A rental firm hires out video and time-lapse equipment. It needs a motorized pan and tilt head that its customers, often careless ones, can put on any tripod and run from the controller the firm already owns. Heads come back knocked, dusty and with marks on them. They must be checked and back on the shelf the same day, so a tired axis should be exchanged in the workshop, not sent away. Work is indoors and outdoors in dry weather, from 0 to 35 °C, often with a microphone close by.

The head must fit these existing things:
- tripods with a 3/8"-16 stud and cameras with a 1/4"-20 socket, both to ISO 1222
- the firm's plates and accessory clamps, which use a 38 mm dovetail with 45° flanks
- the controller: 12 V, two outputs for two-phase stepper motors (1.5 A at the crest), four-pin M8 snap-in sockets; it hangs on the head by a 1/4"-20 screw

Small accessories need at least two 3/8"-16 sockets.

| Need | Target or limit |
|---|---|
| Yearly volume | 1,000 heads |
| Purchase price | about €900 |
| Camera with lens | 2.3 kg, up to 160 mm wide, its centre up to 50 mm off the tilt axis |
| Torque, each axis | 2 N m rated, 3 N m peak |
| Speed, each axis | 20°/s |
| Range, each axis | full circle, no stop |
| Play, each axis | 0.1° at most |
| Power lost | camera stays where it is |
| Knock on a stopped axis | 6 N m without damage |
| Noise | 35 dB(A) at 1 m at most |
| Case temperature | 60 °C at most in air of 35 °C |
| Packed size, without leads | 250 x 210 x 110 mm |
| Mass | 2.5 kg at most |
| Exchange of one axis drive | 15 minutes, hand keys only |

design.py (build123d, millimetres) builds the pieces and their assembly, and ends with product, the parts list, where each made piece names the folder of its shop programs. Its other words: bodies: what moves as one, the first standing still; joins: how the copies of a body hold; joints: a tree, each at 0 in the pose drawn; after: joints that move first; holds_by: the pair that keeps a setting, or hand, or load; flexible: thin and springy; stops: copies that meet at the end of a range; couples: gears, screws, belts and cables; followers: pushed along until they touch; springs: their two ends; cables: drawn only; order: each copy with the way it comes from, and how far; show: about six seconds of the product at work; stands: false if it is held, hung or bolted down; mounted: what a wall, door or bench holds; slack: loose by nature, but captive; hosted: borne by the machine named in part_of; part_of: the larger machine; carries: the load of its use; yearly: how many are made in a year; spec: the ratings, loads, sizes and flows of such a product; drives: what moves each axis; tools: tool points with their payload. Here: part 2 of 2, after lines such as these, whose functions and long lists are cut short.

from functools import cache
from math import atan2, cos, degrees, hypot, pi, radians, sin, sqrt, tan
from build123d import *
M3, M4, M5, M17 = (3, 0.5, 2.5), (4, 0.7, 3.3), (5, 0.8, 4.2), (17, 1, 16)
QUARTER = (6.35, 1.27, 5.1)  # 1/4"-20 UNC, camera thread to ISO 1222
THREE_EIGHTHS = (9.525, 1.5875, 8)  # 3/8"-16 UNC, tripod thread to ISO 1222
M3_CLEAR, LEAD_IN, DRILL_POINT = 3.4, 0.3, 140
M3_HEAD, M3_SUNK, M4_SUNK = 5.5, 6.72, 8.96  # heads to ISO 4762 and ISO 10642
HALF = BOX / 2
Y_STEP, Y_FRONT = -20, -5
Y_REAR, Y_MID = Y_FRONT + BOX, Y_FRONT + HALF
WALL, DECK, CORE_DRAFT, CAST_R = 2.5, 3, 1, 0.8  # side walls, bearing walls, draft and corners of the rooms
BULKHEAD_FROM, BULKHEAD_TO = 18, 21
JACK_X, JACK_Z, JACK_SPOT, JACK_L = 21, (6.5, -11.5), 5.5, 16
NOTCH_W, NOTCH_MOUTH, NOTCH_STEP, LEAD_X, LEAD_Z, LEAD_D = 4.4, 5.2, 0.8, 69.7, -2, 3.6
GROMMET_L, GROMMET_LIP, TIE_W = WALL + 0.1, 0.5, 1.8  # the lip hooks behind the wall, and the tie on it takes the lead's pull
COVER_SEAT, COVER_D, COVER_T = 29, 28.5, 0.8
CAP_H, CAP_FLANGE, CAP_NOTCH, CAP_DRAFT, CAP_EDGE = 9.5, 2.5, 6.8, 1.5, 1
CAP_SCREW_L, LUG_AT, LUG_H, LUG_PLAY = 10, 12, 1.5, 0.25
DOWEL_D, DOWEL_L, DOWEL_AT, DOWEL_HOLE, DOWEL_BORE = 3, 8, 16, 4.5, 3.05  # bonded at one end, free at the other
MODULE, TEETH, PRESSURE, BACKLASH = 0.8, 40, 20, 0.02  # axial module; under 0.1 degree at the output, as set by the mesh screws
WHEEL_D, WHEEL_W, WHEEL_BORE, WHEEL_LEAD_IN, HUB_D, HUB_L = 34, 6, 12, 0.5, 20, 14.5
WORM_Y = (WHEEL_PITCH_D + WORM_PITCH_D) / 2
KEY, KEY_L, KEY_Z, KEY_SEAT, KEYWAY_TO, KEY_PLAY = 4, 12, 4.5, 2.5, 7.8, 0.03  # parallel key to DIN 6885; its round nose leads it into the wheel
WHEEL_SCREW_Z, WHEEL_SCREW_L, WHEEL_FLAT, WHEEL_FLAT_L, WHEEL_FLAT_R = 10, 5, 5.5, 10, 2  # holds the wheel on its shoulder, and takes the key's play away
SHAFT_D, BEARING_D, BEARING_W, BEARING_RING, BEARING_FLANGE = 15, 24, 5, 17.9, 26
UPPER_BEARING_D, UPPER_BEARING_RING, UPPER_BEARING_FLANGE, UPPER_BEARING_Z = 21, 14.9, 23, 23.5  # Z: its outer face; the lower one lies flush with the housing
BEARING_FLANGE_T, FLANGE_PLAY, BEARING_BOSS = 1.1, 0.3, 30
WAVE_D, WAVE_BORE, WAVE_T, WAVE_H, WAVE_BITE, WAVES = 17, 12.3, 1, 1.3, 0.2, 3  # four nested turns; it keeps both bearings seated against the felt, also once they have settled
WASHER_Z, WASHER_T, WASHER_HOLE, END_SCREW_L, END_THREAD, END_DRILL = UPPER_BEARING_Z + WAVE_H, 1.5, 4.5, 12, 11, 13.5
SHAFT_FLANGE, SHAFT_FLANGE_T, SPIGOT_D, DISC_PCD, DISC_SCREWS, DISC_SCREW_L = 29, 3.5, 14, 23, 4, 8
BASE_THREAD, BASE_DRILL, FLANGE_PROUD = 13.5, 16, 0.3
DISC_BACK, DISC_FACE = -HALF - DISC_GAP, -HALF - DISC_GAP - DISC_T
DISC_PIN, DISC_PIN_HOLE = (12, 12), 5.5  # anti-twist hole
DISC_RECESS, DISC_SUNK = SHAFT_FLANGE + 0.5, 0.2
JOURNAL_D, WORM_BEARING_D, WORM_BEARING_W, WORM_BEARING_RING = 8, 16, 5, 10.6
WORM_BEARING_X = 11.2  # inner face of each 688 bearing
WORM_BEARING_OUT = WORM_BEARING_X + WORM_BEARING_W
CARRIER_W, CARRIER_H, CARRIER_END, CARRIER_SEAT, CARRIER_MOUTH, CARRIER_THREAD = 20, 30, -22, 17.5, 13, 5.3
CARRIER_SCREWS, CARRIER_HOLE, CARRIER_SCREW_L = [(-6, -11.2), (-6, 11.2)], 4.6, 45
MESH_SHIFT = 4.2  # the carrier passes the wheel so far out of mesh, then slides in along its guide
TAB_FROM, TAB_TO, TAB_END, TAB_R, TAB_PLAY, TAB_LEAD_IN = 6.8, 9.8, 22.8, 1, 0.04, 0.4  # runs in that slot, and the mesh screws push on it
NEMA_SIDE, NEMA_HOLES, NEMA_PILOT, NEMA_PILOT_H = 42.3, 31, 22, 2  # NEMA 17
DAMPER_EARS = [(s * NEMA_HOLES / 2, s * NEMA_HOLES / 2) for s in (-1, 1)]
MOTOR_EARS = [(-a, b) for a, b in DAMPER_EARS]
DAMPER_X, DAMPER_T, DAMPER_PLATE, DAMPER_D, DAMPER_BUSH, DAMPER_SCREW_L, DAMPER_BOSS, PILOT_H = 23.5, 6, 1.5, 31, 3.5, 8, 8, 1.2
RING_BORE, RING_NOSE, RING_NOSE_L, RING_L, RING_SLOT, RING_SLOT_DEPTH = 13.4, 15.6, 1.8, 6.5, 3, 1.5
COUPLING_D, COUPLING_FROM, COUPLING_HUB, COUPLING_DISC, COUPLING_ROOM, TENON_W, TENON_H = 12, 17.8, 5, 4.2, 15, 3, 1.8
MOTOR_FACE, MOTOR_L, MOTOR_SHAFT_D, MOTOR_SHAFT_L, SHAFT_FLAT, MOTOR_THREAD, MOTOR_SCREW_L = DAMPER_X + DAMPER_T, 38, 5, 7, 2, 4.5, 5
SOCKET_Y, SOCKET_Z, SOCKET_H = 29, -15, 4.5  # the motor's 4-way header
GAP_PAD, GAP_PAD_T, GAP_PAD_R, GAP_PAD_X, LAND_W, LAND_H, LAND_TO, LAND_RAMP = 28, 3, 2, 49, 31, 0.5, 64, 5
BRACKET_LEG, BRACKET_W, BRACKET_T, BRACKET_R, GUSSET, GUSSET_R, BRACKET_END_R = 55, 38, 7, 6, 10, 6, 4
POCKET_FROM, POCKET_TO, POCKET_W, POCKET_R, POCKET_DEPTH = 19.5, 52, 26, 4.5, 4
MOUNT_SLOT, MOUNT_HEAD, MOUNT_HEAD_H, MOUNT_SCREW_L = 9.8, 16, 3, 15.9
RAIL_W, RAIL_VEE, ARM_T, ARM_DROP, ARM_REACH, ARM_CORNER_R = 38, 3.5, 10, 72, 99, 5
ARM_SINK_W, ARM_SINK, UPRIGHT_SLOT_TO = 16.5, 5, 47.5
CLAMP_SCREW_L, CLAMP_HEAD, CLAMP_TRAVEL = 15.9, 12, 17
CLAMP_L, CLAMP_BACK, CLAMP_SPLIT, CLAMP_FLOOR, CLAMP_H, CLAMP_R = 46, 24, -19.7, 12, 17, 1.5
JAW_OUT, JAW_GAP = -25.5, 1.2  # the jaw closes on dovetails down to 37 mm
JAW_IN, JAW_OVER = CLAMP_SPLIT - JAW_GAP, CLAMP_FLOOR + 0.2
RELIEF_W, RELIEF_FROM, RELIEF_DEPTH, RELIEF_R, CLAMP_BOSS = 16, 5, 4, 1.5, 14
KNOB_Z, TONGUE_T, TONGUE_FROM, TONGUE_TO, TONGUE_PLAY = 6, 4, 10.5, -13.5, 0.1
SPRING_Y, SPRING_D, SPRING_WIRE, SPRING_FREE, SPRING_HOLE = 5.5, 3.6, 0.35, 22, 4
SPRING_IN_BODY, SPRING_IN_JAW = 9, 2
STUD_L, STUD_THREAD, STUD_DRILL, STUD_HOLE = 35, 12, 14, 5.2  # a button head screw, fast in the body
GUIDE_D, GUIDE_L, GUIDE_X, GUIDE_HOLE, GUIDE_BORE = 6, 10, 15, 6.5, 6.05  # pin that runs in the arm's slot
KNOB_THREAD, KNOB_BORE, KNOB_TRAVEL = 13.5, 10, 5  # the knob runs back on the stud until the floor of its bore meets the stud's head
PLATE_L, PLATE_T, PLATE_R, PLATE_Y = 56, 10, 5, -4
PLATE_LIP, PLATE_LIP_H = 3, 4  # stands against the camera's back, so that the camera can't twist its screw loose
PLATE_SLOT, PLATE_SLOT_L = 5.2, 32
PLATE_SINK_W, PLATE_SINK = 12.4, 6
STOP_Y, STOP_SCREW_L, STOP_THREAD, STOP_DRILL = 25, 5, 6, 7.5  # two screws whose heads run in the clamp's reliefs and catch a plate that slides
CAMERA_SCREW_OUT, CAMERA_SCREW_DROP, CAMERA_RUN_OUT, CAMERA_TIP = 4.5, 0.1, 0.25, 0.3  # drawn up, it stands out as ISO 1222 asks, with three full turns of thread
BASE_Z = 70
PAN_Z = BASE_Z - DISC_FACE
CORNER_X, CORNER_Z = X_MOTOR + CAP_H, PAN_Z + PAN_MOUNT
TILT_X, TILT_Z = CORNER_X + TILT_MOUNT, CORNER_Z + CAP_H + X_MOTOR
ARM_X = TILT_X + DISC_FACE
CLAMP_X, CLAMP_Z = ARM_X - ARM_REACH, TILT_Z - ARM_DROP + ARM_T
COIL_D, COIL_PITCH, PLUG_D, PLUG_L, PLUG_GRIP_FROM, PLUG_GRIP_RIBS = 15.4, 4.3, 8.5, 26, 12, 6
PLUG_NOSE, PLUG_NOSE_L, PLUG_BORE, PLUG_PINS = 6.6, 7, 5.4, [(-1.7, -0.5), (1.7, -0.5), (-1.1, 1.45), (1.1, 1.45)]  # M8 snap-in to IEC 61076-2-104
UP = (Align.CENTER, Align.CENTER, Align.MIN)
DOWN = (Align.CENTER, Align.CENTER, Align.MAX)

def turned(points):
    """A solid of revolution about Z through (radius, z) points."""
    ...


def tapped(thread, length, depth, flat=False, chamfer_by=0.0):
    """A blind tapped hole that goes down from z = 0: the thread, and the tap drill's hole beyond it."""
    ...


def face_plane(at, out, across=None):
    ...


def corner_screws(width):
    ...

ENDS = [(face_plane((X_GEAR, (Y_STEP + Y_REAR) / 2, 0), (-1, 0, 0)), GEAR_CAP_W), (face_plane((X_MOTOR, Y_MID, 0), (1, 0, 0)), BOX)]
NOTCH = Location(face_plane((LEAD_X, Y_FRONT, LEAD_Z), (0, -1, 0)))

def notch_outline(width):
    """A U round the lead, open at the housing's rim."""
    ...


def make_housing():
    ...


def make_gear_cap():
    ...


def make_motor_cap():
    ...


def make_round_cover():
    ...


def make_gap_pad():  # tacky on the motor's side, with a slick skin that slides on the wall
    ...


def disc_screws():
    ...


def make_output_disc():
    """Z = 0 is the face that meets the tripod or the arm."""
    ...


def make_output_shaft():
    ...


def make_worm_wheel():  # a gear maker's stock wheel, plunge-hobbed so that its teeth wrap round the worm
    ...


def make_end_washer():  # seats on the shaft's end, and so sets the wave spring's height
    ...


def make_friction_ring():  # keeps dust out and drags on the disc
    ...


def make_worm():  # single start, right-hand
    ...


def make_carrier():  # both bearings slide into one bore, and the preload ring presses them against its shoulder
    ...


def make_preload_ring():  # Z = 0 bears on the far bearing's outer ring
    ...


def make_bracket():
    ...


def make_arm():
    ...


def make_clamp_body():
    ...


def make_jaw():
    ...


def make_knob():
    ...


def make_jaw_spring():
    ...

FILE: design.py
def make_camera_plate():
    with BuildPart() as part:
        with BuildSketch():
            RectangleRounded(RAIL_W, PLATE_L, PLATE_R)
            SlotCenterToCenter(PLATE_SLOT_L, PLATE_SLOT, rotation=90, mode=Mode.SUBTRACT)
            with Locations((0, PLATE_SLOT_L / 2)):  # tapped: the captive screw is wound in through here
                Circle(QUARTER[0] / 2, mode=Mode.SUBTRACT)
        extrude(amount=PLATE_T)
        with BuildSketch(Plane.XY.offset(PLATE_T)):  # the lip, across the end behind the camera
            RectangleRounded(RAIL_W, PLATE_L, PLATE_R)
            with Locations((0, -PLATE_LIP)):
                Rectangle(2 * RAIL_W, PLATE_L, mode=Mode.SUBTRACT)
        extrude(amount=PLATE_LIP_H)
        with BuildSketch(Plane.XZ):
            with Locations((-RAIL_W / 2, PLATE_T / 2), (RAIL_W / 2, PLATE_T / 2)):
                RegularPolygon(RAIL_VEE, 4)
        extrude(amount=PLATE_L / 2, both=True, mode=Mode.SUBTRACT)
        with BuildSketch():
            SlotCenterToCenter(PLATE_SLOT_L, PLATE_SINK_W, rotation=90)
        extrude(amount=PLATE_SINK, mode=Mode.SUBTRACT)
        with Locations(*[Pos(0, s * STOP_Y) * Rot(180, 0, 0) for s in (-1, 1)]):
            add(tapped(M3, STOP_THREAD, STOP_DRILL), mode=Mode.SUBTRACT)
    return part.part


def screw(outline, socket, socket_depth):
    """A screw from its half section, with a hexagon socket in the top."""
    top = outline[0][1]
    with BuildPart() as part:
        add(turned(outline))
        with BuildSketch(Plane.XY.offset(top)):
            RegularPolygon(socket / 2, 6, major_radius=False)
        extrude(amount=-socket_depth, mode=Mode.SUBTRACT)
    return part.part


def shank(d, length):
    return [(d / 2, 0.12 * d - length), (0.38 * d, -length), (0, -length)]


def cap_screw(d, length, head, high, socket, socket_depth=None):
    return screw([(0, high), (head / 2 - 0.1 * high, high), (head / 2, 0.9 * high), (head / 2, 0), (d / 2, 0), *shank(d, length)], socket, socket_depth or 0.55 * high)


def sunk_screw(d, length, head, socket):
    return screw([(0, 0), (head / 2, 0), (d / 2, (d - head) / 2), *shank(d, length)], socket, 0.44 * d)


def button_screw(d, length, head, high, socket):
    with BuildPart() as part:
        with BuildSketch(Plane.XZ):
            with BuildLine():
                Polyline((head / 2, 0.15 * high), (head / 2, 0), (d / 2, 0), *shank(d, length), (0, high), (0.2 * head, high))
                ThreePointArc((0.2 * head, high), (0.37 * head, 0.68 * high), (head / 2, 0.15 * high))
            make_face()
        revolve(axis=Axis.Z)
        with BuildSketch(Plane.XY.offset(high)):
            RegularPolygon(socket / 2, 6, major_radius=False)
        extrude(amount=-0.6 * high, mode=Mode.SUBTRACT)
    return part.part


def set_screw(d, length):
    return screw([(0, 0), (d / 2, 0), *shank(d, length)], d / 2, 0.39 * length)


def dowel(d, length):
    c = 0.1 * d
    return turned([(0, 0), (d / 2 - c, 0), (d / 2, c), (d / 2, length - c), (d / 2 - c, length), (0, length)])


CAMERA_NECK, CAMERA_SCREW_L = PLATE_T - PLATE_SINK + CAMERA_SCREW_DROP, PLATE_T - PLATE_SINK + CAMERA_SCREW_OUT


def make_camera_screw():
    neck = PLATE_SLOT / 2 - 0.2
    r = QUARTER[0] / 2
    return screw([(0, 4), (CLAMP_HEAD / 2 - 0.5, 4), (CLAMP_HEAD / 2, 3.5), (CLAMP_HEAD / 2, 0), (neck, 0), (neck, -CAMERA_NECK), (PLATE_SLOT / 2, -CAMERA_NECK), (r, -CAMERA_NECK - CAMERA_RUN_OUT),
                  (r, CAMERA_TIP - CAMERA_SCREW_L), (neck, -CAMERA_SCREW_L), (0, -CAMERA_SCREW_L)], 4, 2.5)


def make_wave_spring():
    rise, angles = WAVE_H + WAVE_BITE - WAVE_T, [2 * pi * k / (8 * WAVES) for k in range(8 * WAVES)]
    rim = lambda d: Edge.make_spline([Vector(d / 2 * cos(a), d / 2 * sin(a), rise * (1 - cos(WAVES * a)) / 2) for a in angles], periodic=True)
    with BuildPart() as part:
        extrude(Face.make_surface_from_curves(rim(WAVE_BORE), rim(WAVE_D)), amount=WAVE_T, dir=(0, 0, 1))
    return part.part


def make_key():
    with BuildPart() as part:
        with BuildSketch():
            SlotOverall(KEY_L, KEY)
        extrude(amount=KEY)
    return part.part


def plain_ring(bore, outside, width):
    return turned([(bore / 2, 0), (outside / 2, 0), (outside / 2, width), (bore / 2, width)])


def outer_ring(inside, outside, width, flange=0.0):
    r, c = outside / 2, LEAD_IN
    foot = [(flange / 2, 0), (flange / 2, BEARING_FLANGE_T), (r, BEARING_FLANGE_T)] if flange else [(r - c, 0), (r, c)]
    return turned([(inside / 2 + 0.05, 0.3), (r - 1.4, 0.3), (r - 1.4, 0), *foot, (r, width - c), (r - c, width), (r - 1.4, width), (r - 1.4, width - 0.3), (inside / 2 + 0.05, width - 0.3)])


def make_coupling_hub():
    """The motor's half of the Oldham coupling: its tenon points to +Z, its set screw to +X."""
    with BuildPart() as part:
        Cylinder(COUPLING_D / 2, COUPLING_HUB + TENON_H, align=UP)
        with Locations(*[(s * (TENON_W + COUPLING_D) / 2, 0, COUPLING_HUB) for s in (-1, 1)]):
            Box(COUPLING_D, COUPLING_D, TENON_H, align=UP, mode=Mode.SUBTRACT)
        Cylinder(MOTOR_SHAFT_D / 2, COUPLING_HUB + TENON_H, align=UP, mode=Mode.SUBTRACT)
        with Locations(face_plane((0, 0, COUPLING_HUB / 2), (1, 0, 0))):
            Cylinder(M3[0] / 2, COUPLING_D / 2, align=UP, mode=Mode.SUBTRACT)
    return part.part


def make_coupling_disc():
    """The worm's tenon enters the slot along X, as the carrier slides into mesh."""
    with BuildPart() as part:
        Cylinder(COUPLING_D / 2, COUPLING_DISC, align=UP)
        Box(COUPLING_D, TENON_W, TENON_H + 0.05, align=UP, mode=Mode.SUBTRACT)
        with Locations((0, 0, COUPLING_DISC)):
            Box(TENON_W, COUPLING_D, TENON_H + 0.05, align=DOWN, mode=Mode.SUBTRACT)
    return part.part


def make_damper():
    """Two steel plates with crossed ears, bonded to a rubber ring."""
    with BuildPart() as part:
        Cylinder(DAMPER_D / 2, DAMPER_T, align=UP)
        for z, ears in ((0, DAMPER_EARS), (DAMPER_T - DAMPER_PLATE, MOTOR_EARS)):
            with BuildSketch(Plane.XY.offset(z)):
                SlotCenterPoint((0, 0), ears[0], NEMA_SIDE - NEMA_HOLES)
            extrude(amount=DAMPER_PLATE)
        with Locations(*DAMPER_EARS):
            Cylinder(2.5, DAMPER_BUSH, align=UP)
            Cylinder(M3[0] / 2, DAMPER_BUSH, align=UP, mode=Mode.SUBTRACT)
        with Locations(*MOTOR_EARS):
            Cylinder(M3_CLEAR / 2, DAMPER_T, align=UP, mode=Mode.SUBTRACT)
        Cylinder(NEMA_PILOT / 2 + 0.05, DAMPER_T, align=UP, mode=Mode.SUBTRACT)
    return part.part


ROTOR_D, ROTOR_FROM, ROTOR_TO = 22, 8, MOTOR_L - 8
HEADER = (SOCKET_Y - WORM_Y, SOCKET_Z, MOTOR_L)


def make_motor_stator():
    """Z = 0 is the mounting face; the shaft points to -Z."""
    with BuildPart() as part:
        for z, length, corner in ((0, ROTOR_FROM, 4), (ROTOR_FROM, ROTOR_TO - ROTOR_FROM, 6), (ROTOR_TO, MOTOR_L - ROTOR_TO, 4)):
            with BuildSketch(Plane.XY.offset(z)) as section:
                Rectangle(NEMA_SIDE, NEMA_SIDE)
                chamfer(section.vertices(), corner)
            extrude(amount=length)
        chamfer(part.edges().group_by(Axis.Z)[-1], 0.8)
        Cylinder(NEMA_PILOT / 2, NEMA_PILOT_H, align=DOWN)
        add(turned([(0, -NEMA_PILOT_H), (MOTOR_SHAFT_D / 2 + 0.02, -NEMA_PILOT_H), (MOTOR_SHAFT_D / 2 + 0.02, ROTOR_FROM - 0.1), (ROTOR_D / 2 + 0.2, ROTOR_FROM - 0.1), (ROTOR_D / 2 + 0.2, ROTOR_TO + 0.1),
                    (MOTOR_SHAFT_D / 2 + 0.02, ROTOR_TO + 0.1), (MOTOR_SHAFT_D / 2 + 0.02, MOTOR_L), (0, MOTOR_L)]), mode=Mode.SUBTRACT)
        with Locations(*DAMPER_EARS, *MOTOR_EARS):
            Cylinder(M3[0] / 2, MOTOR_THREAD, align=UP, mode=Mode.SUBTRACT)
        with Locations(HEADER):  # keyed 4-way header, JST PH, open toward -X
            Box(6, 10, SOCKET_H, align=(Align.MIN, Align.CENTER, Align.MIN))
            with Locations((0, 0, 0.5)):
                Box(5, 9, SOCKET_H - 1, align=(Align.MIN, Align.CENTER, Align.MIN), mode=Mode.SUBTRACT)
                Box(5, 3, SOCKET_H, align=(Align.MIN, Align.CENTER, Align.MIN), mode=Mode.SUBTRACT)
    return part.part


def make_motor_rotor():
    r = MOTOR_SHAFT_D / 2
    with BuildPart() as part:
        add(turned([(0, -MOTOR_SHAFT_L), (r - LEAD_IN, -MOTOR_SHAFT_L), (r, LEAD_IN - MOTOR_SHAFT_L), (r, ROTOR_FROM), (ROTOR_D / 2, ROTOR_FROM), (ROTOR_D / 2, ROTOR_TO), (r, ROTOR_TO), (r, MOTOR_L - 1), (0, MOTOR_L - 1)]))
        with Locations((SHAFT_FLAT, 0, -MOTOR_SHAFT_L)):
            Box(1, MOTOR_SHAFT_D, MOTOR_SHAFT_L - 2.5, align=(Align.MIN, Align.CENTER, Align.MIN), mode=Mode.SUBTRACT)
    return part.part


MOTOR_PLUG_OUT, MOTOR_PLUG_GRIP = 3, 0.04


def make_motor_plug():
    with BuildPart() as part:
        with Locations((-MOTOR_PLUG_OUT, 0, 0.5)):
            Box(5 + MOTOR_PLUG_OUT, 9 + MOTOR_PLUG_GRIP, SOCKET_H - 1, align=(Align.MIN, Align.CENTER, Align.MIN))
            Box(5 + MOTOR_PLUG_OUT, 2.8, SOCKET_H - 0.5, align=(Align.MIN, Align.CENTER, Align.MIN))
    return part.part


def make_grommet():
    """Fills the lead's notch: Z = 0 is the housing's outer face, +Z outside."""
    with BuildPart() as part:
        for z, depth, width in ((0, NOTCH_STEP, NOTCH_MOUTH), (0, GROMMET_L, NOTCH_W), (-GROMMET_L, GROMMET_LIP, NOTCH_W + 2)):
            extrude(Pos(0, 0, z) * notch_outline(width), amount=-depth)
        Cylinder(LEAD_D / 2, 2 * WALL, align=DOWN, mode=Mode.SUBTRACT)
    return part.part


def make_cable_tie():
    with BuildPart() as part:
        Cylinder(LEAD_D / 2 + 0.8, TIE_W, align=UP)
        with Locations((0, LEAD_D / 2 + 0.2, 0)):
            Box(4, 3, TIE_W, align=(Align.CENTER, Align.MIN, Align.MIN))
        Cylinder(LEAD_D / 2, TIE_W, align=UP, mode=Mode.SUBTRACT)
    return part.part


def make_lead_plug():
    """Moulded M8 plug with a ribbed bend relief and grip: the lead enters at Z = 0. Its four pins mate only one way round, and its bead snaps into the socket."""
    r, nose, tip = PLUG_D / 2, PLUG_NOSE / 2, PLUG_L + PLUG_NOSE_L
    relief = [(radius, z + step) for z in (0, 1.5, 3, 4.5) for radius, step in ((2.8 + z / 8, 0), (2.8 + z / 8, 0.9), (2.3, 0.9), (2.3, 1.5))]
    grip = [(radius, PLUG_GRIP_FROM + k + step) for k in range(PLUG_GRIP_RIBS) for radius, step in ((r, 0), (r - 0.3, 0.1), (r - 0.3, 0.4), (r, 0.5))]
    shroud = [(nose, PLUG_L), (nose, tip - 3), (nose + 0.3, tip - 2.5), (nose, tip - 1), (nose - LEAD_IN, tip), (PLUG_BORE / 2, tip), (PLUG_BORE / 2, PLUG_L), (0, PLUG_L)]
    with BuildPart() as part:
        add(turned([(0, 0), *relief, (r - 0.7, 6), (r, 10), *grip, (r, PLUG_L - 0.5), (r - 0.5, PLUG_L), *shroud]))
        with Locations(*[(x, y, PLUG_L) for x, y in PLUG_PINS]):
            Cylinder(0.5, PLUG_NOSE_L - 1, align=UP)
    return part.part


# ---------------------------------------------------------------- places
PAN = Location((0, 0, PAN_Z))
TILT = Location((TILT_X, 0, TILT_Z), (0, 90, 0))
DRIVES = (PAN, TILT)
BRACKET = Location((CORNER_X, Y_MID, CORNER_Z))
CLAMP = Location((CLAMP_X, 0, CLAMP_Z))
FLIP = Rot(180, 0, 0)


def on(at, out, across=None):
    return Location(face_plane(at, out, across))


def worm_line(x, a=0.0, b=0.0):
    """A place on the worm's axis, or a and b off it."""
    return on((x, WORM_Y + a, b), (1, 0, 0))


def both(piece, *places):
    """Copies at these places in the pan drive, then in the tilt drive."""
    return [drive * place * piece for drive in DRIVES for place in places or [Location()]]


LOWER_BEARING, UPPER_BEARING = Pos(0, 0, -HALF), Pos(0, 0, UPPER_BEARING_Z) * FLIP
WORM_BEARINGS = (worm_line(-WORM_BEARING_OUT), worm_line(WORM_BEARING_X))
HUB = worm_line(COUPLING_FROM + COUPLING_DISC + COUPLING_HUB) * FLIP
GAP_PADS = [on((GAP_PAD_X, WORM_Y, s * NEMA_SIDE / 2), (0, 0, s)) for s in (-1, 1)]

FLOOR = COIL_D / 2
LEAD_RUNS = [[(77, -18, BASE_Z + 22), (90, -14, BASE_Z - 5)], [(105, -18, BASE_Z + 93), (103, -20, BASE_Z + 73), (97, -28, BASE_Z + 58)]]
COIL_LINES = [[(91, -12, BASE_Z - 23), (91, -12, BASE_Z - 45), (84, -14, BASE_Z - 58), (66, -18, FLOOR), (35, -24, FLOOR), (0, -30, FLOOR)],
              [(85, -30, BASE_Z + 47), (95, -30, BASE_Z - 5), (101, -31, BASE_Z - 42), (95, -36, BASE_Z - 58), (76, -44, FLOOR)]]
TAIL = 30


def lead(k):
    """Points and directions of one lead, from the motor's plug through the notch and the coil to the outer plug."""
    drive, radius = DRIVES[k], (COIL_D - LEAD_D) / 2
    inside = [((MOTOR_FACE + MOTOR_L + SOCKET_H / 2, SOCKET_Y - MOTOR_PLUG_OUT, SOCKET_Z), (0, -1, 0)), ((LEAD_X, 1.5, LEAD_Z), (0, -1, 0)), ((LEAD_X, Y_FRONT, LEAD_Z), (0, -1, 0))]
    way = [((drive * Pos(*p)).position, Vector(d)) for p, d in inside]
    line = Edge.make_spline([Vector(p) for p in COIL_LINES[k]])
    steps = 4 * round(line.length / COIL_PITCH)
    coil, out = [], Vector(1, 0, 0)
    for i in range(steps + 1):
        along = line.tangent_at(i / steps)
        out = (out - along * out.dot(along)).normalized()
        spoke = out.rotate(Axis((0, 0, 0), along), 90 * i)
        coil.append((line.position_at(i / steps) + spoke * radius, (along.cross(spoke) * (2 * pi * radius) + along * COIL_PITCH).normalized()))
    run = [way[-1][0], *map(Vector, LEAD_RUNS[k]), coil[0][0]]
    way += [(run[i], (run[i + 1] - run[i - 1]).normalized()) for i in range(1, len(run) - 1)]
    heading = Vector(along.X, along.Y, 0).normalized()
    end = line.position_at(1) + heading * TAIL
    return [*way, *coil, (Vector(end.X, end.Y, PLUG_D / 2), heading)]


LEADS = [lead(0), lead(1)]

if __name__ == "__main__":
    m3 = lambda length: cap_screw(M3[0], length, M3_HEAD, 3, 2.5)
    mount_screw = cap_screw(THREE_EIGHTHS[0], MOUNT_SCREW_L, MOUNT_HEAD, MOUNT_HEAD_H, 4.76, 4)
    pin = dowel(DOWEL_D, DOWEL_L)
    assembly = Compound(children=[
        *both(make_housing()),  # Housing
        *both(make_gear_cap(), Location(ENDS[0][0])),  # Gear cap
        *both(make_motor_cap(), Location(ENDS[1][0])),  # Motor cap
        *both(m3(CAP_SCREW_L), *[Location(plane) * Pos(*at, CAP_FLANGE) for plane, width in ENDS for at in corner_screws(width)]),  # Cap screw
        *both(make_round_cover(), Pos(0, 0, HALF - COVER_T)),  # Round cover
        *both(make_gap_pad(), *GAP_PADS),  # Gap pad
        *both(make_friction_ring(), Pos(0, 0, -HALF) * FLIP),  # Friction ring
        *both(make_output_disc(), Pos(0, 0, DISC_FACE)),  # Output disc
        *both(sunk_screw(3, DISC_SCREW_L, M3_SUNK, 2), *[Pos(*at, DISC_FACE + DISC_SUNK) * FLIP for at in disc_screws()]),  # Disc screw
        *both(make_output_shaft()),  # Output shaft
        *both(make_key(), on((0, KEY_SEAT - WHEEL_BORE / 2, KEY_Z), (0, -1, 0), (0, 0, 1))),  # Key
        *both(make_worm_wheel()),  # Worm wheel
        *both(set_screw(M4[0], WHEEL_SCREW_L), on((-WHEEL_FLAT - WHEEL_SCREW_L, 0, WHEEL_SCREW_Z), (-1, 0, 0))),  # Wheel screw
        *both(plain_ring(SHAFT_D, BEARING_RING, BEARING_W), LOWER_BEARING),  # Output bearing inner ring
        *both(outer_ring(BEARING_RING, BEARING_D, BEARING_W, BEARING_FLANGE), LOWER_BEARING),  # Output bearing outer ring
        *both(plain_ring(WHEEL_BORE, UPPER_BEARING_RING, BEARING_W), UPPER_BEARING),  # Upper bearing inner ring
        *both(outer_ring(UPPER_BEARING_RING, UPPER_BEARING_D, BEARING_W, UPPER_BEARING_FLANGE), UPPER_BEARING),  # Upper bearing outer ring
        *both(make_wave_spring(), Pos(0, 0, UPPER_BEARING_Z)),  # Wave spring
        *both(make_end_washer(), Pos(0, 0, WASHER_Z)),  # End washer
        *both(sunk_screw(4, END_SCREW_L, M4_SUNK, 2.5), Pos(0, 0, WASHER_Z + WASHER_T)),  # End screw
        *both(make_carrier(), worm_line(0)),  # Carrier
        *both(button_screw(M4[0], CARRIER_SCREW_L, 7.6, 2.2, 2.5), *[worm_line(CARRIER_END, *at) * FLIP for at in CARRIER_SCREWS]),  # Carrier screw
        *both(set_screw(M3[0], JACK_L), *[on((JACK_X, WORM_Y + TAB_TO + JACK_L, z), (0, 1, 0)) for z in JACK_Z]),  # Mesh screw
        *both(make_worm(), worm_line(0)),  # Worm
        *both(plain_ring(JOURNAL_D, WORM_BEARING_RING, WORM_BEARING_W), *WORM_BEARINGS),  # Worm bearing inner ring
        *both(outer_ring(WORM_BEARING_RING, WORM_BEARING_D, WORM_BEARING_W), *WORM_BEARINGS),  # Worm bearing outer ring
        *both(make_preload_ring(), worm_line(-WORM_BEARING_OUT) * FLIP),  # Preload ring
        *both(make_coupling_hub(), HUB),  # Coupling hub
        *both(set_screw(M3[0], 3), HUB * on((SHAFT_FLAT + 3, 0, COUPLING_HUB / 2), (1, 0, 0))),  # Hub screw
        *both(make_coupling_disc(), worm_line(COUPLING_FROM)),  # Coupling disc
        *both(make_damper(), worm_line(DAMPER_X)),  # Motor damper
        *both(m3(DAMPER_SCREW_L), *[worm_line(BULKHEAD_FROM, *at) * FLIP for at in DAMPER_EARS]),  # Damper screw
        *both(m3(MOTOR_SCREW_L), *[worm_line(MOTOR_FACE - DAMPER_PLATE, *at) * FLIP for at in MOTOR_EARS]),  # Motor screw
        *both(make_motor_stator(), worm_line(MOTOR_FACE)),  # Motor stator
        *both(make_motor_rotor(), worm_line(MOTOR_FACE)),  # Motor rotor
        *both(make_motor_plug(), worm_line(MOTOR_FACE) * Pos(*HEADER)),  # Motor plug
        *both(make_grommet(), NOTCH),  # Grommet
        *both(make_cable_tie(), NOTCH * Pos(0, 0, -GROMMET_L - GROMMET_LIP - TIE_W)),  # Cable tie
        *[Location(Plane(origin=way[-1][0], z_dir=way[-1][1])) * make_lead_plug() for way in LEADS],  # Lead plug
        BRACKET * make_bracket(),  # Corner bracket-1
        *both(mount_screw, on((CORNER_X + BRACKET_T - POCKET_DEPTH, Y_MID, 0), (1, 0, 0))),  # Bracket screw
        *both(pin, *[on((CORNER_X - DOWEL_L / 2, Y_MID + s * DOWEL_AT, 0), (1, 0, 0)) for s in (-1, 1)]),  # Bracket dowel
        Location((ARM_X, 0, TILT_Z), (0, 0, 180)) * make_arm(),  # Arm-1
        on((ARM_X - ARM_T + ARM_SINK, 0, TILT_Z), (-1, 0, 0)) * mount_screw,  # Arm screw-1
        TILT * Pos(*DISC_PIN, DISC_FACE + DISC_PIN_HOLE - DOWEL_L) * pin,  # Arm dowel-1
        CLAMP * make_clamp_body(),  # Clamp body-1
        CLAMP * Pos(0, 0, ARM_SINK - ARM_T) * FLIP * cap_screw(QUARTER[0], CLAMP_SCREW_L, CLAMP_HEAD, 4, 4),  # Clamp screw-1
        CLAMP * Pos(GUIDE_X, 0, GUIDE_HOLE - GUIDE_L) * dowel(GUIDE_D, GUIDE_L),  # Clamp dowel-1
        CLAMP * make_jaw(),  # Jaw-1
        *[CLAMP * on((JAW_IN - SPRING_IN_JAW, s * SPRING_Y, KNOB_Z), (1, 0, 0)) * make_jaw_spring() for s in (-1, 1)],  # Jaw spring
        CLAMP * on((JAW_OUT, 0, KNOB_Z), (-1, 0, 0)) * Rot(0, 0, 15) * make_knob(),  # Knob-1
        CLAMP * on((JAW_OUT - KNOB_THREAD - KNOB_TRAVEL, 0, KNOB_Z), (-1, 0, 0)) * button_screw(M5[0], STUD_L, 9.5, 2.75, 3),  # Knob stud-1
        CLAMP * Pos(0, PLATE_Y, CLAMP_FLOOR) * make_camera_plate(),  # Camera plate-1
        *[CLAMP * Pos(0, PLATE_Y + s * STOP_Y, CLAMP_FLOOR) * FLIP * m3(STOP_SCREW_L) for s in (-1, 1)],  # Stop screw
        CLAMP * Pos(0, PLATE_Y, CLAMP_FLOOR + PLATE_SINK - CAMERA_SCREW_DROP) * FLIP * make_camera_screw(),  # Camera screw-1
    ])

# ---------------------------------------------------------------- the product
PER_DRIVE = {"Cap screw": 8, "Disc screw": DISC_SCREWS, "Carrier screw": 2, "Gap pad": 2, "Mesh screw": 2, "Damper screw": 2, "Motor screw": 2, "Bracket dowel": 2,
             "Worm bearing inner ring": 2, "Worm bearing outer ring": 2}


def of(k, *names):
    """The copies of these pieces in drive k: 0 is pan, 1 is tilt."""
    return [f"{name}-{k * PER_DRIVE.get(name, 1) + i + 1}" for name in names for i in range(PER_DRIVE.get(name, 1))]


OUTPUT = ("Output disc", "Disc screw", "Output shaft", "Key", "Worm wheel", "Wheel screw", "Output bearing inner ring", "Upper bearing inner ring", "Wave spring", "End washer", "End screw")
ROTOR = ("Worm", "Worm bearing inner ring", "Coupling hub", "Hub screw", "Coupling disc", "Motor rotor")
CASE = ("Housing", "Gear cap", "Motor cap", "Cap screw", "Round cover", "Gap pad", "Friction ring", "Output bearing outer ring", "Upper bearing outer ring", "Carrier", "Carrier screw", "Mesh screw",
        "Worm bearing outer ring", "Preload ring", "Motor damper", "Damper screw", "Motor screw", "Motor stator", "Motor plug", "Grommet", "Cable tie", "Lead plug", "Bracket screw", "Bracket dowel")


def toward(k, *way):
    """A direction of drive k's box in the product's frame."""
    return [round(v, 3) for v in (DRIVES[k] * Pos(*way)).position - DRIVES[k].position]


def drive_joins(k):
    one = lambda name: of(k, name)[0]
    pairs = lambda name, host, how: [[copy, one(host), how] for copy in of(k, name)]
    return [*pairs("Upper bearing outer ring", "Housing", "press"), *pairs("Output bearing inner ring", "Output shaft", "press"), *pairs("Worm bearing inner ring", "Worm", "press"),
            *pairs("Output bearing outer ring", "Housing", "glue"),  # slides home in a film of bearing retainer, which a puller undoes
            *pairs("Round cover", "Housing", "glue"), *pairs("Gap pad", "Motor stator", "glue"), *pairs("Friction ring", "Housing", "glue"),  # self-adhesive, and they peel off
            *pairs("Bracket dowel", "Motor cap", "glue"),
            *pairs("Motor plug", "Motor stator", "press"),  # held by the header's friction lock and pulled by hand
            # Not bonded for good: medium-strength threadlocker on all that turns or shakes, which a key undoes
            *pairs("End screw", "Output shaft", "glue"), *pairs("Disc screw", "Output shaft", "glue"), *pairs("Preload ring", "Carrier", "glue"), *pairs("Carrier screw", "Housing", "glue"),
            *pairs("Mesh screw", "Housing", "glue"), *pairs("Damper screw", "Motor damper", "glue"), *pairs("Motor screw", "Motor stator", "glue"),
            *pairs("Hub screw", "Coupling hub", "glue"), *pairs("Wheel screw", "Worm wheel", "glue")]


def drive_steps(k):
    name = ("pan", "tilt")[k]
    put = lambda copies, way, travel: {"put": copies, "from": toward(k, *way), "travel": travel}
    rings = lambda which, i=0: [of(k, f"{which} bearing {ring} ring")[i] for ring in ("inner", "outer")]
    pads, cap_screws = of(k, "Gap pad"), of(k, "Cap screw")
    gear_end, motor_end, disc_side, cover_side, front, rear = (-1, 0, 0), (1, 0, 0), (0, 0, -1), (0, 0, 1), (0, -1, 0), (0, 1, 0)
    # Each bearing is pressed by its tight ring while its other ring is free, so no force passes through the balls.
    shaft = [{"put": of(k, "Output shaft")}, put(rings("Output"), cover_side, 55), put(of(k, "Key"), front, 10)]
    worm = [{"put": of(k, "Worm")}, put(rings("Worm", 0), gear_end, 10), put(rings("Worm", 1), motor_end, 15)]
    motor = [{"put": of(k, "Motor stator", "Motor rotor")}, put(of(k, "Coupling hub"), gear_end, 12), put(of(k, "Hub screw"), rear, 10), put(of(k, "Motor damper"), gear_end, 15),
             put(of(k, "Motor screw"), gear_end, 12), put(of(k, "Coupling disc"), gear_end, 10), put(pads[:1], disc_side, 10), put(pads[1:], cover_side, 10)]
    carrier = [{"put": of(k, "Carrier")}, {"group": f"{name} worm", "steps": worm}, put([f"@{name} worm"], gear_end, 45), put(of(k, "Preload ring"), gear_end, 10)]
    return [{"group": f"{name} drive", "steps": [
        {"put": of(k, "Housing")}, put(rings("Upper"), cover_side, 15), put(of(k, "Friction ring"), disc_side, 10),
        {"group": f"{name} motor", "steps": motor}, put([f"@{name} motor"], motor_end, 60), put(of(k, "Damper screw"), gear_end, 50),
        put(of(k, "Worm wheel"), gear_end, 40),
        {"group": f"{name} shaft", "steps": shaft}, put([f"@{name} shaft"], disc_side, 60),
        # Turned cover side up, the box lets the wheel down onto the shaft's shoulder, where its screw locks it.
        put(of(k, "Wave spring"), cover_side, 10), put(of(k, "End washer"), cover_side, 10), put(of(k, "End screw"), cover_side, 20), put(of(k, "Wheel screw"), gear_end, 20),
        put(of(k, "Output disc"), disc_side, 12), put(of(k, "Disc screw"), disc_side, 12),
        # The carrier is held by its end, which stands out of the housing. It lands on its seat and slides along its guide into mesh, and its screws come from the same side.
        {"group": f"{name} carrier", "steps": carrier}, {"put": [f"@{name} carrier"], "path": [toward(k, 0, MESH_SHIFT, 0), toward(k, -45, 0, 0)]},
        # The mesh screws are set at the wheel's tightest place, against a dial gauge on the disc, and only then are all four locked
        put(of(k, "Carrier screw"), gear_end, 50), put(of(k, "Mesh screw"), rear, 20),
        {"put": of(k, "Motor plug"), "path": [toward(k, 0, -6, 0), toward(k, 15, 0, 0)]}, put(of(k, "Grommet"), motor_end, 10), put(of(k, "Cable tie"), motor_end, 10),
        put(of(k, "Motor cap"), motor_end, 15), put(cap_screws[4:], motor_end, 20), put(of(k, "Bracket dowel"), motor_end, 10),
        put(of(k, "Gear cap"), gear_end, 15), put(cap_screws[:4], gear_end, 20), put(of(k, "Round cover"), cover_side, 10)]}]


def thread(kind, start, end, male=False):
    return {"male": male, "d": kind[0], "pitch": kind[1], "from": list(start), "to": list(end)}


def inch_screw(size, kind, length, grams):  # the camera trade's pattern, with a wider head than ASME B18.3
    return {"bought": f"low-head socket screw {size}", "material": "stainless steel 304", "finish": BRIGHT, "grams": grams, "threads": [thread(kind, (0, 0, 0), (0, 0, -length), True)]}


def made(folder, material, finish, **more):
    return {"folder": folder, "material": material, "finish": finish, **more}


COAT, ANODISED, BRIGHT = "#2f2c30 paint", "black anodised", "stainless steel"
MOTOR = "NEMA 17 stepper motor 42 x 38, 1.8 deg, 0.42 N m, 1.5 A, 2.4 ohm, ordered with a 7 mm D shaft and a rear header"
COUPLING = "Oldham coupling hub and disc, size 12, bore 5, 1 N m"
F6802, F6801 = "flanged ball bearing F6802-2RS 15 x 24 x 5", "flanged ball bearing F6801-2RS 12 x 21 x 5"
PLATE_SLIDE = STOP_Y - (CLAMP_BOSS + M3_HEAD) / 2  # from the middle, until a stop screw meets the clamp's boss
KNOB_AT, KNOB_OPEN = [CLAMP_X + JAW_OUT, 0, CLAMP_Z + KNOB_Z], 360 * KNOB_TRAVEL / M5[1]
PAYLOAD_KG, RATED_NM, PEAK_NM, SPEED = 2.3, 2, 3, 20

product = {
    "name": "Motorized camera pan and tilt head",
    "yearly": 1000,
    "pieces": {
        "Housing": made("housing", "aluminium A380", COAT),
        "Gear cap": made("gear_cap", "aluminium A380", COAT),
        "Motor cap": made("motor_cap", "aluminium A380", COAT),
        "Round cover": made("round_cover", "aluminium 5052-H32", "aluminium"),
        "Gap pad": made("gap_pad", "silicone", "grey rubber"),  # ceramic-filled gap filler, Shore 00 30
        "Friction ring": made("friction_ring", "felt", "black felt"),
        "Output disc": made("output_disc", "aluminium 6061-T6", ANODISED),
        "Output shaft": made("output_shaft", "stainless steel 303", BRIGHT, threads=[thread(THREE_EIGHTHS, (0, 0, DISC_FACE + 0.1), (0, 0, DISC_FACE + 0.1 + BASE_THREAD))]),
        "End washer": made("end_washer", "stainless steel 303", BRIGHT),
        "Worm": made("worm", "case-hardening steel 16MnCr5", "steel"),
        "Carrier": made("carrier", "aluminium 6061-T6", "aluminium", threads=[thread(M17, (0, 0, CARRIER_END), (0, 0, CARRIER_END + CARRIER_THREAD))]),
        "Preload ring": made("preload_ring", "stainless steel 303", BRIGHT, threads=[thread(M17, (0, 0, RING_L), (0, 0, RING_NOSE_L), True)]),
        "Corner bracket": made("corner_bracket", "aluminium 6061-T6", COAT),
        "Arm": made("arm", "aluminium 6061-T6", ANODISED),
        "Clamp body": made("clamp_body", "aluminium 6061-T6", ANODISED),
        "Jaw": made("jaw", "aluminium 6061-T6", ANODISED),
        "Knob": made("knob", "aluminium 6061-T6", ANODISED),
        "Jaw spring": made("jaw_spring", "stainless steel 304", BRIGHT),
        "Camera plate": made("camera_plate", "aluminium 6061-T6", ANODISED),
        "Cap screw": {"bought": "ISO4762 M3x10", "finish": BRIGHT},
        "Carrier screw": {"bought": "ISO7380 M4x45"},
        "Damper screw": {"bought": "ISO4762 M3x8"},
        "Stop screw": {"bought": "ISO4762 M3x5"},
        "Motor screw": {"bought": "ISO4762 M3x5"},
        "Disc screw": {"bought": "ISO10642 M3x8", "finish": BRIGHT},
        "End screw": {"bought": "ISO10642 M4x12"},
        "Mesh screw": {"bought": "ISO4026 M3x16", "finish": BRIGHT},
        "Hub screw": {"bought": "ISO4026 M3x3"},
        "Wheel screw": {"bought": "ISO4026 M4x5"},
        "Knob stud": {"bought": "ISO7380 M5x35", "finish": BRIGHT},
        "Bracket dowel": {"bought": "ISO2338 3x8"},
        "Arm dowel": {"bought": "ISO2338 3x8"},
        "Clamp dowel": {"bought": "ISO2338 6x10"},
        "Bracket screw": inch_screw("3/8-16 UNC x 5/8", THREE_EIGHTHS, MOUNT_SCREW_L, 13),
        "Arm screw": inch_screw("3/8-16 UNC x 5/8", THREE_EIGHTHS, MOUNT_SCREW_L, 13),
        "Clamp screw": inch_screw("1/4-20 UNC x 5/8", QUARTER, CLAMP_SCREW_L, 7),
        "Camera screw": {"bought": "captive camera screw 1/4-20 UNC", "material": "stainless steel 304", "finish": BRIGHT, "grams": 5, "hosted": True,
                         "threads": [thread(QUARTER, (0, 0, -CAMERA_NECK - CAMERA_RUN_OUT), (0, 0, -CAMERA_SCREW_L), True)]},
        "Worm wheel": {"bought": "throated worm wheel, CuSn12, module 0.8, 40 teeth, for a right-hand single-start worm of 10.4; bore 12 H7, keyway and M4 hole", "material": "phosphor bronze",
                       "finish": "bronze", "grams": 61, "threads": [thread(M4, (-HUB_D / 2, 0, WHEEL_SCREW_Z), (-WHEEL_BORE / 2, 0, WHEEL_SCREW_Z))]},
        "Key": {"bought": "parallel key DIN 6885 A 4 x 4 x 12", "material": "steel C45", "finish": "steel", "grams": 1.4},
        "Wave spring": {"bought": "nested wave spring 12.3 x 17, free height 2, 180 N at 1.3", "material": "stainless spring steel 301", "finish": BRIGHT, "grams": 0.85, "flexible": True},

        "Output bearing inner ring": {"bought": F6802, "material": "bearing steel 100Cr6", "finish": "steel", "grams": 2.5},
        "Output bearing outer ring": {"bought": F6802, "material": "bearing steel 100Cr6", "finish": "steel", "grams": 5.5},
        "Upper bearing inner ring": {"bought": F6801, "material": "bearing steel 100Cr6", "finish": "steel", "grams": 2},
        "Upper bearing outer ring": {"bought": F6801, "material": "bearing steel 100Cr6", "finish": "steel", "grams": 4.5},
        "Worm bearing inner ring": {"bought": "BEARING 688"},
        "Worm bearing outer ring": {"bought": "BEARING 688"},
        "Coupling hub": {"bought": COUPLING, "material": "aluminium 7075-T6", "finish": "aluminium", "grams": 1.5,
                         "threads": [thread(M3, (COUPLING_D / 2, 0, COUPLING_HUB / 2), (MOTOR_SHAFT_D / 2, 0, COUPLING_HUB / 2))]},
        "Coupling disc": {"bought": COUPLING, "material": "acetal (POM)", "finish": "white plastic", "grams": 0.4},
        "Motor damper": {"bought": "NEMA 17 steel and rubber motor damper", "material": "steel DC01", "finish": "zinc steel", "grams": 18,
                         "threads": [thread(M3, (*at, 0), (*at, DAMPER_BUSH)) for at in DAMPER_EARS]},
        "Motor stator": {"bought": MOTOR, "material": "electrical steel M400-50A", "finish": "blackened steel", "grams": 222,
                         "threads": [thread(M3, (*at, 0), (*at, MOTOR_THREAD)) for at in DAMPER_EARS + MOTOR_EARS]},
        "Motor rotor": {"bought": MOTOR, "material": "electrical steel M400-50A", "finish": "steel", "grams": 58},
        "Motor plug": {"bought": "keyed plug JST PHR-4, 2 A", "material": "PA6", "finish": "white plastic", "grams": 0.3},
        "Lead plug": {"bought": "moulded M8 snap-in plug, 4 pins, keyed, 4 A", "material": "PVC", "finish": "black plastic", "grams": 5},
        "Grommet": {"bought": "slit grommet for a 3.6 mm lead", "material": "rubber", "finish": "black rubber", "grams": 0.1},
        "Cable tie": {"bought": "cable tie 1.8 mm", "material": "PA6", "finish": "black plastic", "grams": 0.1},
    },
    "bodies": {
        "base": of(0, *OUTPUT),
        "pan": [*of(0, *CASE), *of(1, *CASE), "Corner bracket-1"],
        "tilt": [*of(1, *OUTPUT), "Arm screw-1", "Arm dowel-1"],
        "arm": ["Arm-1"],
        "clamp": ["Clamp body-1", "Clamp screw-1", "Clamp dowel-1", "Jaw spring-1", "Jaw spring-2", "Knob stud-1"],
        "pan rotor": of(0, *ROTOR),
        "tilt rotor": of(1, *ROTOR),
        "knob": ["Knob-1"],
        "jaw": ["Jaw-1"],
        "plate": ["Camera plate-1", "Stop screw-1", "Stop screw-2"],
        "camera screw": ["Camera screw-1"],
    },
    # The dowels and the knob's stud are set in retaining compound.
    "joins": [*drive_joins(0), *drive_joins(1), ["Arm dowel-1", "Output disc-2", "glue"], ["Clamp dowel-1", "Clamp body-1", "glue"], ["Knob stud-1", "Clamp body-1", "glue"]],
    "joints": [
        # Neither axis has a stop: both turn on without end
        {"name": "pan", "type": "hinge", "on": "base", "moves": "pan", "at": [0, 0, PAN_Z], "axis": [0, 0, 1], "range": [-180, 180]},
        {"name": "tilt", "type": "hinge", "on": "pan", "moves": "tilt", "at": [TILT_X, 0, TILT_Z], "axis": [1, 0, 0], "range": [-180, 180]},
        *[{"name": f"{name} rotor", "type": "hinge", "on": "pan", "moves": f"{name} rotor", "at": list((DRIVES[k] * worm_line(0)).position), "axis": toward(k, 1, 0, 0)} for k, name in enumerate(("pan", "tilt"))],
        # The camera is balanced with two screws slackened: the arm slides on the disc, and the clamp on the arm.
        {"name": "arm", "type": "slide", "on": "tilt", "moves": "arm", "at": [ARM_X, 0, TILT_Z], "axis": [0, 0, 1], "range": [0, UPRIGHT_SLOT_TO], "holds_by": ["Arm screw-1", "Arm-1"]},
        {"name": "clamp", "type": "slide", "on": "arm", "moves": "clamp", "at": [CLAMP_X, 0, CLAMP_Z], "axis": [1, 0, 0], "range": [0, CLAMP_TRAVEL], "holds_by": ["Clamp screw-1", "Arm-1"]},
        {"name": "knob", "type": "screw", "on": "clamp", "moves": "knob", "at": KNOB_AT, "axis": [-1, 0, 0], "pitch": M5[1], "range": [0, KNOB_OPEN]},
        {"name": "jaw", "type": "slide", "on": "clamp", "moves": "jaw", "at": KNOB_AT, "axis": [-1, 0, 0], "range": [0, KNOB_TRAVEL]},
        # With the knob eased, the plate slides between its stop screws; with the knob wide open, it lifts out.
        {"name": "plate", "type": "slide", "on": "clamp", "moves": "plate", "at": [CLAMP_X, 0, CLAMP_Z + CLAMP_FLOOR], "axis": [0, 1, 0], "range": [-PLATE_SLIDE - PLATE_Y, PLATE_SLIDE - PLATE_Y],
         "after": {"knob": 90}, "holds_by": ["Jaw-1", "Camera plate-1"]},
        # Captive but loose: it hangs in its slot until a camera draws it tight, and is wound out at the tapped end
        {"name": "camera screw", "type": "slide", "on": "plate", "moves": "camera screw", "at": [CLAMP_X, PLATE_Y, CLAMP_Z + CLAMP_FLOOR + PLATE_SINK], "axis": [0, 1, 0],
         "range": [-PLATE_SLOT_L / 2, PLATE_SLOT_L / 2], "slack": True, "holds_by": "hand"},
    ],
    "stops": [{"joint": "clamp", "at": CLAMP_TRAVEL, "between": ["Clamp screw-1", "Arm-1"]}, {"joint": "knob", "at": KNOB_OPEN, "between": ["Knob-1", "Knob stud-1"]},
              {"joint": "plate", "at": PLATE_SLIDE - PLATE_Y, "between": ["Stop screw-1", "Clamp body-1"]}, {"joint": "plate", "at": -PLATE_SLIDE - PLATE_Y, "between": ["Stop screw-2", "Clamp body-1"]}],
    "couples": [{"follows": "pan rotor", "drive": "pan", "ratio": -TEETH, "between": ["Worm-1", "Worm wheel-1"]},
                {"follows": "tilt rotor", "drive": "tilt", "ratio": TEETH, "between": ["Worm-2", "Worm wheel-2"]}],
    "followers": [{"joint": "jaw", "between": ["Jaw-1", "Knob-1"], "toward": 1}],
    "springs": [{"copy": f"Jaw spring-{i + 1}", "from": ["jaw", [CLAMP_X + JAW_IN - SPRING_IN_JAW, s * SPRING_Y, CLAMP_Z + KNOB_Z]],
                 "to": ["clamp", [CLAMP_X + CLAMP_SPLIT + SPRING_IN_BODY, s * SPRING_Y, CLAMP_Z + KNOB_Z]]} for i, s in enumerate((-1, 1))],
    # Microstepping leaves 0.30 of the motor's 0.42 N m, and 0.27 at 133 rpm. Starting from rest (friction 0.15) the mesh passes 32%: 0.27 x 40 x 32% = 3.5 N m,
    # less 0.35 for felt and seals, gives the peak. The worm's 4.4 degree lead and the motor's detent hold the load without a brake
    "drives": [{"joint": name, "by": of(k, "Motor stator", "Motor rotor"), "rated": RATED_NM, "peak": PEAK_NM, "speed": SPEED} for k, name in enumerate(("pan", "tilt"))],
    # The camera's weight acts some 40 mm above this point, near the tilt axis once it is balanced
    "tools": [{"on": "Camera plate-1", "at": [CLAMP_X, PLATE_Y, CLAMP_Z + CLAMP_FLOOR + PLATE_T], "payload_kg": PAYLOAD_KG}],
    # Supply: one 12 V rail from the battery of the separate controller; its microstepping drivers give sine currents of 1.5 A at the crest, and a third of that at rest.
    # Pan motor: PAN driver, lead 1. Tilt motor: TILT driver, lead 2. Each lead has four 0.25 mm2 cores (A+, A-, B+, B-); its keyed plugs bear 2 A at the motor and 4 A at the controller.
    # The battery's protection and the switch that cuts both drivers are the controller's. The head has no brakes, encoders or sensors
    "cables": [{"d": LEAD_D, "finish": "black rubber", "through": [["pan", [round(v, 2) for v in at], [round(v, 3) for v in way]] for at, way in points]} for points in LEADS],
    "order": [
        *drive_steps(0), {"put": ["@pan drive"]},
        {"put": ["Corner bracket-1"], "from": [1, 0, 0], "travel": 15}, {"put": ["Bracket screw-1"], "from": [1, 0, 0], "travel": 25},
        *drive_steps(1), {"put": ["@tilt drive"], "from": [0, 0, 1], "travel": 15}, {"put": ["Bracket screw-2"], "from": [0, 0, -1], "travel": 25},
        {"put": ["Arm dowel-1"], "from": [-1, 0, 0], "travel": 12},
        {"group": "arm", "steps": [
            {"put": ["Arm-1"]},
            {"group": "clamp", "steps": [
                {"put": ["Clamp body-1"]}, {"put": ["Clamp dowel-1"], "from": [0, 0, -1], "travel": 12}, {"put": ["Jaw spring-1", "Jaw spring-2"], "from": [-1, 0, 0], "travel": 15},
                {"put": ["Jaw-1"], "from": [-1, 0, 0], "travel": 15},
                {"group": "knob", "steps": [{"put": ["Knob-1"]}, {"put": ["Knob stud-1"], "from": [-1, 0, 0], "travel": 50}]}, {"put": ["@knob"], "from": [-1, 0, 0], "travel": 20}]},
            {"put": ["@clamp"], "from": [0, 0, 1], "travel": 10}, {"put": ["Clamp screw-1"], "from": [0, 0, -1], "travel": 20}]},
        {"put": ["@arm"], "from": [-1, 0, 0], "travel": 15}, {"put": ["Arm screw-1"], "from": [-1, 0, 0], "travel": 25},
        {"group": "plate", "steps": [{"put": ["Camera plate-1"]}, {"put": ["Camera screw-1"], "path": [[0, PLATE_SLOT_L / 2, 0], [0, 0, -20]]},
                                     {"put": ["Stop screw-2"], "from": [0, 0, -1], "travel": 10}]},
        {"put": ["@plate"], "from": [0, 1, 0], "travel": 60}, {"put": ["Stop screw-1"], "from": [0, 0, -1], "travel": 10},
        # Each of these plugs is moulded on its lead, and comes with the motor's plug
        {"put": ["Lead plug-1", "Lead plug-2"], "from": [0, 0, 1], "travel": 10},
    ],
    "show": [{"move": {"pan": 45, "tilt": 25}, "seconds": 1.5}, {"move": {"pan": -135, "tilt": -40}, "seconds": 3.2}, {"move": {"pan": 0, "tilt": 0}, "seconds": 2.3}],
    "part_of": "motion-control camera rig",
    "stands": False,
    "mounted": ["Output disc-1"],  # the tripod's stud screws into the shaft and draws this disc onto its platform
    "carries": [{"on": ["Camera plate-1"], "newtons": 9.81 * PAYLOAD_KG}],
    "spec": {"grams": 2160, "volts": 12, "mates": [["Output shaft-1", "3/8-16"], ["Camera screw-1", "1/4-20"]],
             "loads": [{"joint": "pan", "newton_metres": RATED_NM}, {"joint": "tilt", "newton_metres": RATED_NM}]},
}
